**Clear culture dish, trade size 100 x 15 mm**

**Who needs it and why**
- Microbiology laboratories and media fillers use a shallow round dish with a lid once, then discard it.
- They look at growth through it, and handle it by hand and by machine in tall stacks.

**Use**
- Holds 20 ml of medium, poured at up to 50 °C. Clear, flat viewing area of at least 50 cm², protected from bench scratches.
- Keeps out falling dust. Air must still pass when the lid is wet with condensate.
- The lid lifts with less than 0.1 N.
- Often stored upside down once the medium has set.

**Stacking**
- Stacks of 40 filled dishes.
- A dish stays within 2 mm of the centre of the lid beneath it.
- The top filled dish slides off sideways with under 0.5 N and at most 0.5 mm of lift.
- Filling machines push the lowest of 40 empty dishes out sideways.

**Must fit existing "dish 90" equipment**
- Base: 85 to 88.4 mm outside, 13 to 20 mm high.
- Lid: 92.4 to 92.5 mm outside, 6 to 10.5 mm high, at least 5 mm deep inside, bore 1 to 3 mm wider than the base.
- At least 6 mm of base wall free below the closed lid, for grippers.

**Limits**
- Closed height: 16 mm at most.
- Mass: 18 g at most, with lid.
- Storage and use from -20 to 60 °C. Wiped with 70% ethanol or dilute bleach; sterilised by irradiation.

**Business**
- 20 million dishes a year.
- Factory cost: 6 euro cents at most, before packing and sterilising.
- We are a laboratory-ware maker with clean-room thermoforming, extrusion, injection and blow moulding, printing and a toolroom. Outside suppliers offer pressed glass, rubber parts, die-cut film and machining.

## Design

**What the brief amounts to**

A filled dish sets the loads. At about 15 g of plastic and 20 g of medium it weighs 0.345 N, so 40 of them weigh 14 N. That load must reach the bench without passing through the viewing window. Sideways, the same stack must hold its place and yet let go under a light push. The equipment sizes leave little freedom in diameter, and the cost leaves little plastic.

**Decisions**

1. **Two loose pieces: a base and a lid.** A snap or thread would hold the lid during inversion, but it would add to the 0.1 N allowed for lifting. A loose lid, when dry, needs only its own weight, 6.9 g or 0.068 N. The user must hold both pieces together when turning the dish over.

2. **Clear medical polystyrene.** Pressed glass 1.5 mm thick would weigh over 50 g. Polycarbonate at these sizes weighs 17 g and, at roughly €4/kg, uses nearly 7 cents of resin. Acrylic costs more and can craze under ethanol. Polystyrene at about €2/kg needs 3 cents, and bears the irradiation and the warm pour. Ethanol can craze it too where it is stressed, so the wipes are to be tested.

3. **Injection moulding for both.** Thermoforming is the cheaper tool, but drawing an 88 mm disc into a base 13.2 mm high leaves an average of 63% of the sheet's thickness. Round pieces cut from sheet also waste at least 9% of it, even closely nested. Moulding gives an even wall, a polished window and fine ribs with no trimming, and 20 million a year pays for the tool.

4. **Walls and panels 0.8 mm.** At 1.0 mm the pair would weigh about 18.3 g, over the limit. At 0.8 mm it weighs 15 g.

5. **Diameters worked from the lid inward.** The equipment takes lids of 92.4 to 92.5 mm. I aim the mould at 92.45 mm, since at 92.5 mm many lids would be too wide. Less two walls, the bore is 90.85 mm at the edge. The bore may be at most 3 mm wider than the base, so the base must be at least 87.85 mm, and the filler takes 88.4 mm at most. I choose 88 mm.

6. **Base 13.2 mm high, just over the least the equipment accepts.** At 13 mm many would fall short. Each extra millimetre of wall adds 0.23 g, or 4.6 tonnes a year. Inside, 12.2 mm of depth leaves about 8.8 mm above 20 ml of medium.

7. **Lid 5.1 mm deep under its ribs, 6.4 mm high overall.** With 5 mm to the ceiling, the ribs would leave only 4.7 mm. The closed skirt ends 8.1 mm above the bench, which leaves the grippers their wall.

**Letting air in over a wet rim**

8. **Three radial ribs under the ceiling.** A plain lid would lie on the rim, and a film of water could seal it. Notches in the rim would vent too, but would break the edge that the mould's stripper ring pushes on. Ribs 0.3 mm high hold a slit open round the rim, about 80 mm² (2π x 43.2 x 0.3). Three points cannot rock while the load stays between them, and they work upside down as well.

9. **Rib length follows the lid's play.** The closed lid can shift 1.1 mm each way before the skirt meets the rim. The rim's inner face then lies 42.1 mm from the lid's axis. The ribs reach 3.6 mm in from the skirt and have their full width from 41.8 mm outward, so the whole rim stays on them.

10. **Rib width follows the stack.** The ribs are 0.6 mm wide, narrower than the panel so that they leave little sink. Draft reduces the crest to 0.55 mm. Each bears 14 / 3 = 4.7 N on 0.55 x 0.8 mm, about 11 MPa, against some 45 MPa for the material. That is for an even, short load at room temperature; a leaning stack, creep and 60 °C have still to be worked out.

**Holding a stack that must also let go**

11. **A low foot ring under the base's edge.** It stands 0.2 mm proud, so at rest the window touches neither the bench nor the lid below. Its rounded edges leave a land about 0.1 mm wide at 86 mm diameter, just inside the line of the wall.

12. **A low, ramped bead round the lid's top.** A flat top would slide easily but centre nothing. A steep ring would centre well, but at a friction of 0.4 no sideways push climbs a flank steeper than about 68°. At 45° the push is 0.47 N, too near the limit. I choose 30° and 0.2 mm high, the same as the foot. At 0.4 mm, with a 0.3 mm foot, an edge of the sliding dish would tilt up by about 0.8 mm, where 0.5 mm is allowed. At 0.2 mm the dish tips about 15 mm out: its middle rests on the bead, its floor meets the bead 30 mm ahead, and its rear edge rises 0.2 + 0.2 x 44 / 30 = 0.49 mm. If two ribs lie ahead, the lid below tips too once the dish is about 26 mm out, which adds 0.3 x 40 / 22 = 0.5 mm. With half the weight on the flank, the push is (0.14 + 0.345 x tan 51.8°) / 2 = 0.29 N.

13. **The foot stands inside the bead with 1.3 mm of play each way.** This falls to about 0.7 mm where the two gate seats face each other.

**Making 20 million windows without a mark**

- **Gates:** a needle valve leaves a flush 1.2 mm mark, so there is no runner to trim. It sits on a 1.3 mm flat, in the foot of the base and in the bead of the lid, both outside the window. Each flat's inner side falls at 30°, like its ring, so that it doesn't snag in a stack.
- **Flow:** from a gate at one edge to the far rim is about 100 mm, or 125 wall thicknesses.
- **Draft:** 1° on the base, which keeps its floor wide. The lid has 3°, which also guides it over the rim.
- **Corners:** R0.4 inside, where wall meets panel, against cracks. The foot's ramp blends into the floor at R1.
- **Ejection:** a stripper ring pushes on the rim, so there are no pin marks on the floor or top.
- **Output:** eight cavities for each piece at 7 s a shot make the year's dishes in about 4,900 hours.
- **Bought parts:** none in the dish; only resin and packing.

**Putting it together**

1. Mould both pieces; a robot takes them out.
2. Stand the base on its foot.
3. Lower the lid until its ribs land on the rim. It needs no angular alignment.
4. Stack, sleeve, pack and irradiate.

In use, the lid can also rest ajar on the plain rim, tilted 8.5° and about 22 mm off centre.

**Check against the brief**

| Target | Verdict |
| --- | --- |
| 20 ml; 50 cm² clear and flat | Met: 3.4 mm deep; about 56 cm² inside the foot's blend. The foot holds it 0.2 mm off the bench; warp to be tested |
| Air passes when wet | Slit of 0.3 mm at every lid offset; flow with heavy condensate to be tested |
| Dust kept out | Skirt overlaps the rim by 5.1 mm; to be tested |
| Lid lifts under 0.1 N | Met when dry: 0.068 N. Not shown when wet: the pull of water in the slit must be worked out and measured |
| Upside-down storage | Met: the rim rests on the ribs; nothing latches during the turn |
| 40 filled dishes | Missed as yet: a stack shifted one way falls, so it is safe only in a rack, which has still to be designed; rib contact about 11 MPa; bending between ribs, when successive lids are turned differently, to be tested |
| Within 2 mm of the lid below | Met: 1.3 mm |
| Slides off under 0.5 N, 0.5 mm lift | Lift missed: 0.2 mm at the dish's centre and, as the dish tips over the bead, 0.49 mm at its rear edge, but about 1 mm when the lid below tips too. The lid needs more ribs, and bead and foot must be lower to leave room for moulded spread; lift and hold on the stack to be tested; force worked as 0.29 N, to be tested |
| Lowest of 40 empty dishes pushed out | About 4.7 N at the bead, plus friction underneath; to be tested on the filler |
| Base 85 to 88.4 mm, 13 to 20 mm high | Met at nominal: 88 mm and 13.2 mm, with 0.2 mm of room below; moulded spread to be tested |
| Lid outside 92.4 to 92.5 mm | Met at nominal: 92.45 mm, with only 0.05 mm of room each way, tighter than such mouldings usually hold; moulded spread to be tested, cavities corrected from trial shots, and the buyer asked for a wider band if that isn't enough |
| Lid height, depth and bore | Height met: 6.4 mm. Depth met at nominal: 5.4 mm to the ceiling, 5.1 mm under the ribs. Bore 2.3 to 2.85 mm wider than the base, close to the 3 mm allowed; moulded spread of both to be tested |
| 6 mm of free wall | Met: 8.1 mm |
| Closed height 16 mm | Met: 14.5 mm |
| Mass 18 g | Met: 15 g |
| Temperature, wipes, irradiation | Material chosen for temperature and irradiation, but ethanol can craze it where it is stressed; all to be tested |
| 20 million a year | Planned on eight cavities per piece; cycle and filling to be tested |
| 6 cents | Not costed: resin takes 3 cents, and moulding, labour, tooling and the thicker base wall have still to be added up; polystyrene, thin walls, the low base and trim-free gates serve it |

**Trade-offs and open points**

- Thin polystyrene is brittle, and a hard squeeze by hand can crack it. Shards cut and carry the culture, so the base's wall must be thickened until irradiated dishes survive a hard grip in tests; the mass limit leaves 3 g. The model below has neither this thicker wall, nor the rack for tall stacks, nor the lid's added ribs and the lower bead and foot, and all of these hold up its release.
- The floor rubs on the bead while a dish slides off. Bead and foot are equally high, but the dish still tips onto the bead. Rubbing tests must show whether this scratches the window; if so, the bead must change.
- Sliding a dish over the bead takes 0.29 N, but friction holds the lid below with only about 0.17 N. The other hand or guide rods must steady the stack.
- The lid's own 1.1 mm of play adds to the 1.3 mm at each foot, so a tall stack can lean and needs guiding. With 40 dishes all shifted one way, the centre lies 2.4 x 39 / 2 = 47 mm out, past the 43 mm foot, and the stack falls; a rack must be supplied for it, at a cost of its own, leaning back on guide rods and open in front so that the top dish still slides off. Its lean, its rods and its cost have still to be worked out.

design.py (build123d, millimetres) builds the pieces and their assembly, and ends with product, the parts list, where each made piece names the folder of its shop programs. Its other words: bodies: what moves as one, the first standing still; joints: a tree, each at 0 in the pose drawn; after: joints that move first; loose: taken away before the rest moves; stops: copies that meet at the end of a range; order: each copy with the way it comes from, and how far; show: about six seconds of the product at work; carries: the load of its use; yearly: how many are made in a year; spec: the ratings, loads, sizes and flows of such a product; turn: leaves its place by turning.

FILE: design.py
"""Petri dish 100 x 15, slippable: a base and a loose, vented lid with a low stacking bead, in clear polystyrene."""
from math import atan, radians, sin, sqrt, tan

from build123d import *


WALL = 0.8  # walls, floor and top
FILLET_R = 0.4  # inside, where wall and panel meet, against cracks

BASE_D = 88  # dish 90, at the rim
BASE_H = 13.2  # the equipment takes 13 at least
BASE_DRAFT = 1
CORNER_R = 0.8  # outside, round the heel
FOOT_W = 1.0  # low ring that keeps the floor off the bench
FOOT_H = 0.2
FOOT_RAMP = 30
FOOT_R = 1  # blends the ramp, where a pinch bends the floor most

LID_D = 92.45  # dish 90 lid, at the skirt's edge
LID_H = 6.4
LID_DRAFT = 3
BEAD_W = 1.4  # raised round the top's edge; the foot of a stacked dish stands inside it
BEAD_H = 0.2  # as the foot, so that a dish slides off with little lift
BEAD_R = 0.5  # rounds its crest and its root
BEAD_RAMP = 30  # inner flank: centres that foot, and lets a push slip it over

VENTS = 3
VENT_L = 4  # its outer end lies in the skirt
VENT_W = 0.6
VENT_H = 0.3  # the air gap over the rim
VENT_DRAFT = 5  # leaves a crest that bears a full stack at 11 MPa
VENT_R = 0.2  # at the root

GATE_D = 1.2  # flush mark of the mould's needle valve, on the foot and on the bead
GATE_SEAT = 1.3  # the flat that it lies on
SEAT_DRAFT = 5

BASE_HEEL = BASE_D / 2 - BASE_H * tan(radians(BASE_DRAFT))
LID_HEEL = LID_D / 2 - LID_H * tan(radians(LID_DRAFT))
BEAD_ROOT = LID_HEEL - BEAD_W
BEAD_TOE = BEAD_ROOT + BEAD_H / tan(radians(BEAD_RAMP))
BASE_GATE, LID_GATE = BASE_HEEL - FOOT_W, LID_HEEL - GATE_SEAT / 2 - 0.15  # clear of an undercut at the lid's rounded heel
CEILING_Z = BEAD_H + WALL
LID_DEPTH = LID_H - CEILING_Z
CEILING_R = LID_D / 2 - WALL - LID_DEPTH * tan(radians(LID_DRAFT))

TILT = 8.5
HEADING = 149
VENT_TURN = 168
CROSSING = BASE_D / 2 - LID_DEPTH / sin(radians(TILT))
OVERHANG = sqrt((LID_D / 2 - WALL) ** 2 - (BASE_D / 2) ** 2 + CROSSING**2)
AJAR = Rot(Z=HEADING) * Pos(CROSSING, 0, BASE_H) * Rot(Y=TILT) * Pos(OVERHANG, 0, LID_H) * Rot(Z=VENT_TURN) * Rot(X=180)

# There is no pivot: the hand's free move that levels and centres the lid is one arc about a line under the bench
CLOSED_Z = BASE_H + VENT_H + CEILING_Z
ARC_AXIS = Vector(0, -1, 0).rotate(Axis.Z, HEADING)
CHORD = Vector(0, 0, CLOSED_Z) - AJAR.position
ARC_CENTRE = AJAR.position + CHORD / 2 + ARC_AXIS.cross(CHORD) / (2 * tan(radians(TILT / 2)))
LIFT = 30  # room for a bottle's lip or a nozzle; the lid comes right off
PLAY = 1.1  # of the closed lid, each way, until the rim meets the skirt
STACK_PLAY = 1.3  # of a stacked dish, each way, until its heel meets the bead
CLIMB = 0.7  # from there until its foot is on the crest
SKIRT_GRIP = (AJAR * Pos(0, 0, LID_H)).position + ARC_AXIS * (LID_D / 2)  # a fingertip hooks under the skirt's edge
WALL_GRIP = [0, -BASE_D / 2, BASE_H / 3]  # below the closed skirt
FOOT_GRIP = [0, FOOT_W - BASE_HEEL, 0]

# Forces of the hand, N
LID_WEIGHT = 0.068
EMPTY_WEIGHT = 0.145
FILLED_WEIGHT = EMPTY_WEIGHT + 0.2  # with 20 ml of medium
FRICTION = 0.4  # polystyrene on polystyrene
ARC_PUSH = LID_WEIGHT * sin(radians(TILT))
LID_PUSH = FRICTION * LID_WEIGHT
SLIP_PUSH = FRICTION * FILLED_WEIGHT
CLIMB_PUSH = (SLIP_PUSH + FILLED_WEIGHT * tan(radians(BEAD_RAMP) + atan(FRICTION))) / 2  # half the weight goes up the flank
FLIP_TORQUE = 2.2 * FILLED_WEIGHT  # N mm; the filled dish's centre of mass lies 2.2 below its middle


def gate_seat(x, height, ramp_angle):
    """A flat in the crest of a ring; inward it falls like the ring's flank, so that it can't snag in a stack."""
    inward, outward = height / tan(radians(ramp_angle)), height * tan(radians(SEAT_DRAFT))
    with BuildPart() as seat:
        with BuildSketch(), Locations((x, 0)):
            Circle(GATE_SEAT / 2)
        with BuildSketch(Plane.XY.offset(height)), Locations((x + (outward - inward) / 2, 0)):
            Circle((GATE_SEAT + inward + outward) / 2)
        loft()
    return seat.part


def make_base():
    """Stands on its foot: flat floor, drafted wall, plain rim."""
    rim, floor = BASE_D / 2, FOOT_H + WALL
    ramp = FOOT_H / tan(radians(FOOT_RAMP))
    heel, toe, root = (BASE_HEEL, 0), (BASE_HEEL - FOOT_W, 0), (BASE_HEEL - FOOT_W - ramp, FOOT_H)
    corner = (rim - WALL - (BASE_H - floor) * tan(radians(BASE_DRAFT)), floor)
    seat = gate_seat(BASE_GATE, FOOT_H, FOOT_RAMP)
    with BuildPart() as base:
        with BuildSketch(Plane.XZ) as section:
            Polygon((0, FOOT_H), root, toe, heel, (rim, BASE_H), (rim - WALL, BASE_H), corner, (0, floor), align=None)
            for point, radius in (heel, CORNER_R), (corner, FILLET_R), (toe, FILLET_R), (root, FOOT_R):
                fillet(section.vertices().sort_by_distance(point)[0], radius)
        revolve(axis=Axis.Z)
        add(seat)
    return base.part


def vent_rib():
    """Along x, its root blended into a pad that sinks into the ceiling."""
    with BuildPart() as rib:
        with BuildSketch():
            SlotOverall(VENT_L + 2 * VENT_R, VENT_W + 2 * VENT_R)
        extrude(amount=-VENT_R)
        with BuildSketch():
            SlotOverall(VENT_L, VENT_W)
        extrude(amount=VENT_H, taper=VENT_DRAFT)
        fillet(rib.faces().filter_by(Plane.XY).sort_by(Axis.Z)[1].inner_wires()[0].edges(), VENT_R)
    return rib.part


def make_lid():
    """Open side up on its bead, as it is moulded."""
    rim = LID_D / 2
    heel, toe, root, corner = (LID_HEEL, 0), (BEAD_TOE, 0), (BEAD_ROOT, BEAD_H), (CEILING_R, CEILING_Z)
    rib, seat = vent_rib(), gate_seat(LID_GATE, BEAD_H, BEAD_RAMP)
    with BuildPart() as lid:
        with BuildSketch(Plane.XZ) as section:
            Polygon((0, BEAD_H), root, toe, heel, (rim, LID_H), (rim - WALL, LID_H), corner, (0, CEILING_Z), align=None)
            for point, radius in (heel, BEAD_R), (toe, BEAD_R), (root, BEAD_R), (corner, FILLET_R):
                fillet(section.vertices().sort_by_distance(point)[0], radius)
        revolve(axis=Axis.Z)
        add(seat)
        # Vent ribs run from inside the skirt across the base's rim.
        with Locations((0, 0, CEILING_Z)), PolarLocations(CEILING_R + WALL / 2 - VENT_L / 2, VENTS):
            add(rib)
    return lid.part


if __name__ == "__main__":
    assembly = Compound(children=[
        Location() * make_base(),  # Base-1
        AJAR * make_lid(),  # Lid-1
    ])

LID_HAND = {"grip": "Lid-1", "at": SKIRT_GRIP, "hold": "Base-1", "by": [], "source": "worked"}  # only weight resists
BASE_HAND = {"grip": "Base-1", "at": WALL_GRIP, "mate": "dish 90 lid", "by": [], "source": "worked"}

product = {
    "name": "Petri dish 100 x 15, slippable",
    "yearly": 20_000_000,  # sold sterile in sleeves; packing and sterilising are left out
    "pieces": {
        "Base": {"folder": "base", "material": "PS medical", "finish": "clear"},
        "Lid": {"folder": "lid", "material": "PS medical", "finish": "clear"},
    },
    "bodies": {"base": ["Base-1"], "lid": ["Lid-1"]},
    # At slide 0 the lid lies ajar (turn 0) or closed (turn TILT); it passes from one to the other only when raised.
    "joints": [{"name": "lid", "type": "turn-slide", "on": "base", "moves": "lid", "loose": True,
                "at": ARC_CENTRE, "axis": [0, 0, 1], "about": ARC_AXIS,
                "range": {"slide": [0, LIFT], "turn": [0, TILT]}, "after": {"lid.slide": LIFT, "lid.turn": TILT}}],
    "stops": [{"joint": "lid.slide", "at": 0, "between": ["Lid-1", "Base-1"]}],
    "order": [{"put": ["Base-1"]}, {"put": ["Lid-1"], "from": [0, 0, 1], "travel": LIFT}],
    "show": [
        {"move": {"lid.slide": LIFT / 2}, "seconds": 0.8},
        {"move": {"lid.turn": TILT}, "seconds": 0.8},
        {"move": {"lid.slide": 0}, "seconds": 0.8},
        {"move": {"lid.slide": 0}, "seconds": 1},
        {"move": {"lid.slide": LIFT}, "seconds": 1},
        {"move": {"lid.turn": 0}, "seconds": 0.8},
        {"move": {"lid.slide": 0}, "seconds": 1},
    ],
    "carries": [{"on": ["Base-1"], "newtons": 14}],  # 40 filled dishes, which bear on the rim through the closed lid's ribs
    "spec": {
        "mates": [["Base-1", "dish 90"], ["Lid-1", "dish 90 lid"]],
        "wetted": ["Base-1", "Lid-1"],
        "meets": ["water", "ethanol", "bleach"],
        "range_c": [-20, 60],
        "grams": 15,
        "acts": [
            {**BASE_HAND, "act": "lift the empty dish off a stack", "from": 0, "to": LIFT,
             "curve": [[0, EMPTY_WEIGHT], [LIFT, EMPTY_WEIGHT]]},
            {**LID_HAND, "act": "open the lid", "joint": "lid.slide", "from": 0, "to": LIFT,
             "curve": [[0, LID_WEIGHT], [LIFT, LID_WEIGHT]]},
            {**LID_HAND, "act": "hold the lid ajar to fill", "joint": "lid.turn", "from": TILT, "to": 0,
             "curve": [[TILT, ARC_PUSH], [0, 0]]},
            {**LID_HAND, "act": "centre the lid", "joint": "lid.turn", "from": 0, "to": TILT,
             "curve": [[0, 0], [TILT, -ARC_PUSH]]},
            {**LID_HAND, "act": "close the lid", "joint": "lid.slide", "from": LIFT, "to": 0,
             "curve": [[LIFT, -LID_WEIGHT], [0, -LID_WEIGHT]]},
            {**LID_HAND, "act": "nudge the closed lid across its play", "mate": "dish 90", "from": -PLAY, "to": PLAY,
             "by": ["friction of the ribs on the rim"], "curve": [[-PLAY, LID_PUSH], [PLAY, LID_PUSH]]},
            {**BASE_HAND, "act": "set the filled dish on a stack", "from": LIFT, "to": 0,
             "curve": [[LIFT, -FILLED_WEIGHT], [0, -FILLED_WEIGHT]]},
            # The other hand steadies the stack. The foot climbs the bead; past half way the hand takes over the weight.
            {**BASE_HAND, "act": "slip the filled dish off a stack", "from": 0, "to": BASE_D,
             "by": ["friction of the foot on the lid below", "flank of that lid's bead"],
             "curve": [[0, SLIP_PUSH], [STACK_PLAY, SLIP_PUSH], [STACK_PLAY + CLIMB / 10, CLIMB_PUSH],
                       [STACK_PLAY + CLIMB, SLIP_PUSH], [BASE_D / 2, SLIP_PUSH], [BASE_D, 0]]},
            # Nothing latches, so the fingers clamp floor and top; it turns about a diameter once the medium has set.
            {**BASE_HAND, "act": "turn the closed dish over", "at": FOOT_GRIP, "hold": "Lid-1", "from": 0, "to": 180,
             "curve": [[angle, FLIP_TORQUE * sin(radians(angle))] for angle in range(0, 181, 30)]},
        ],
    },
}
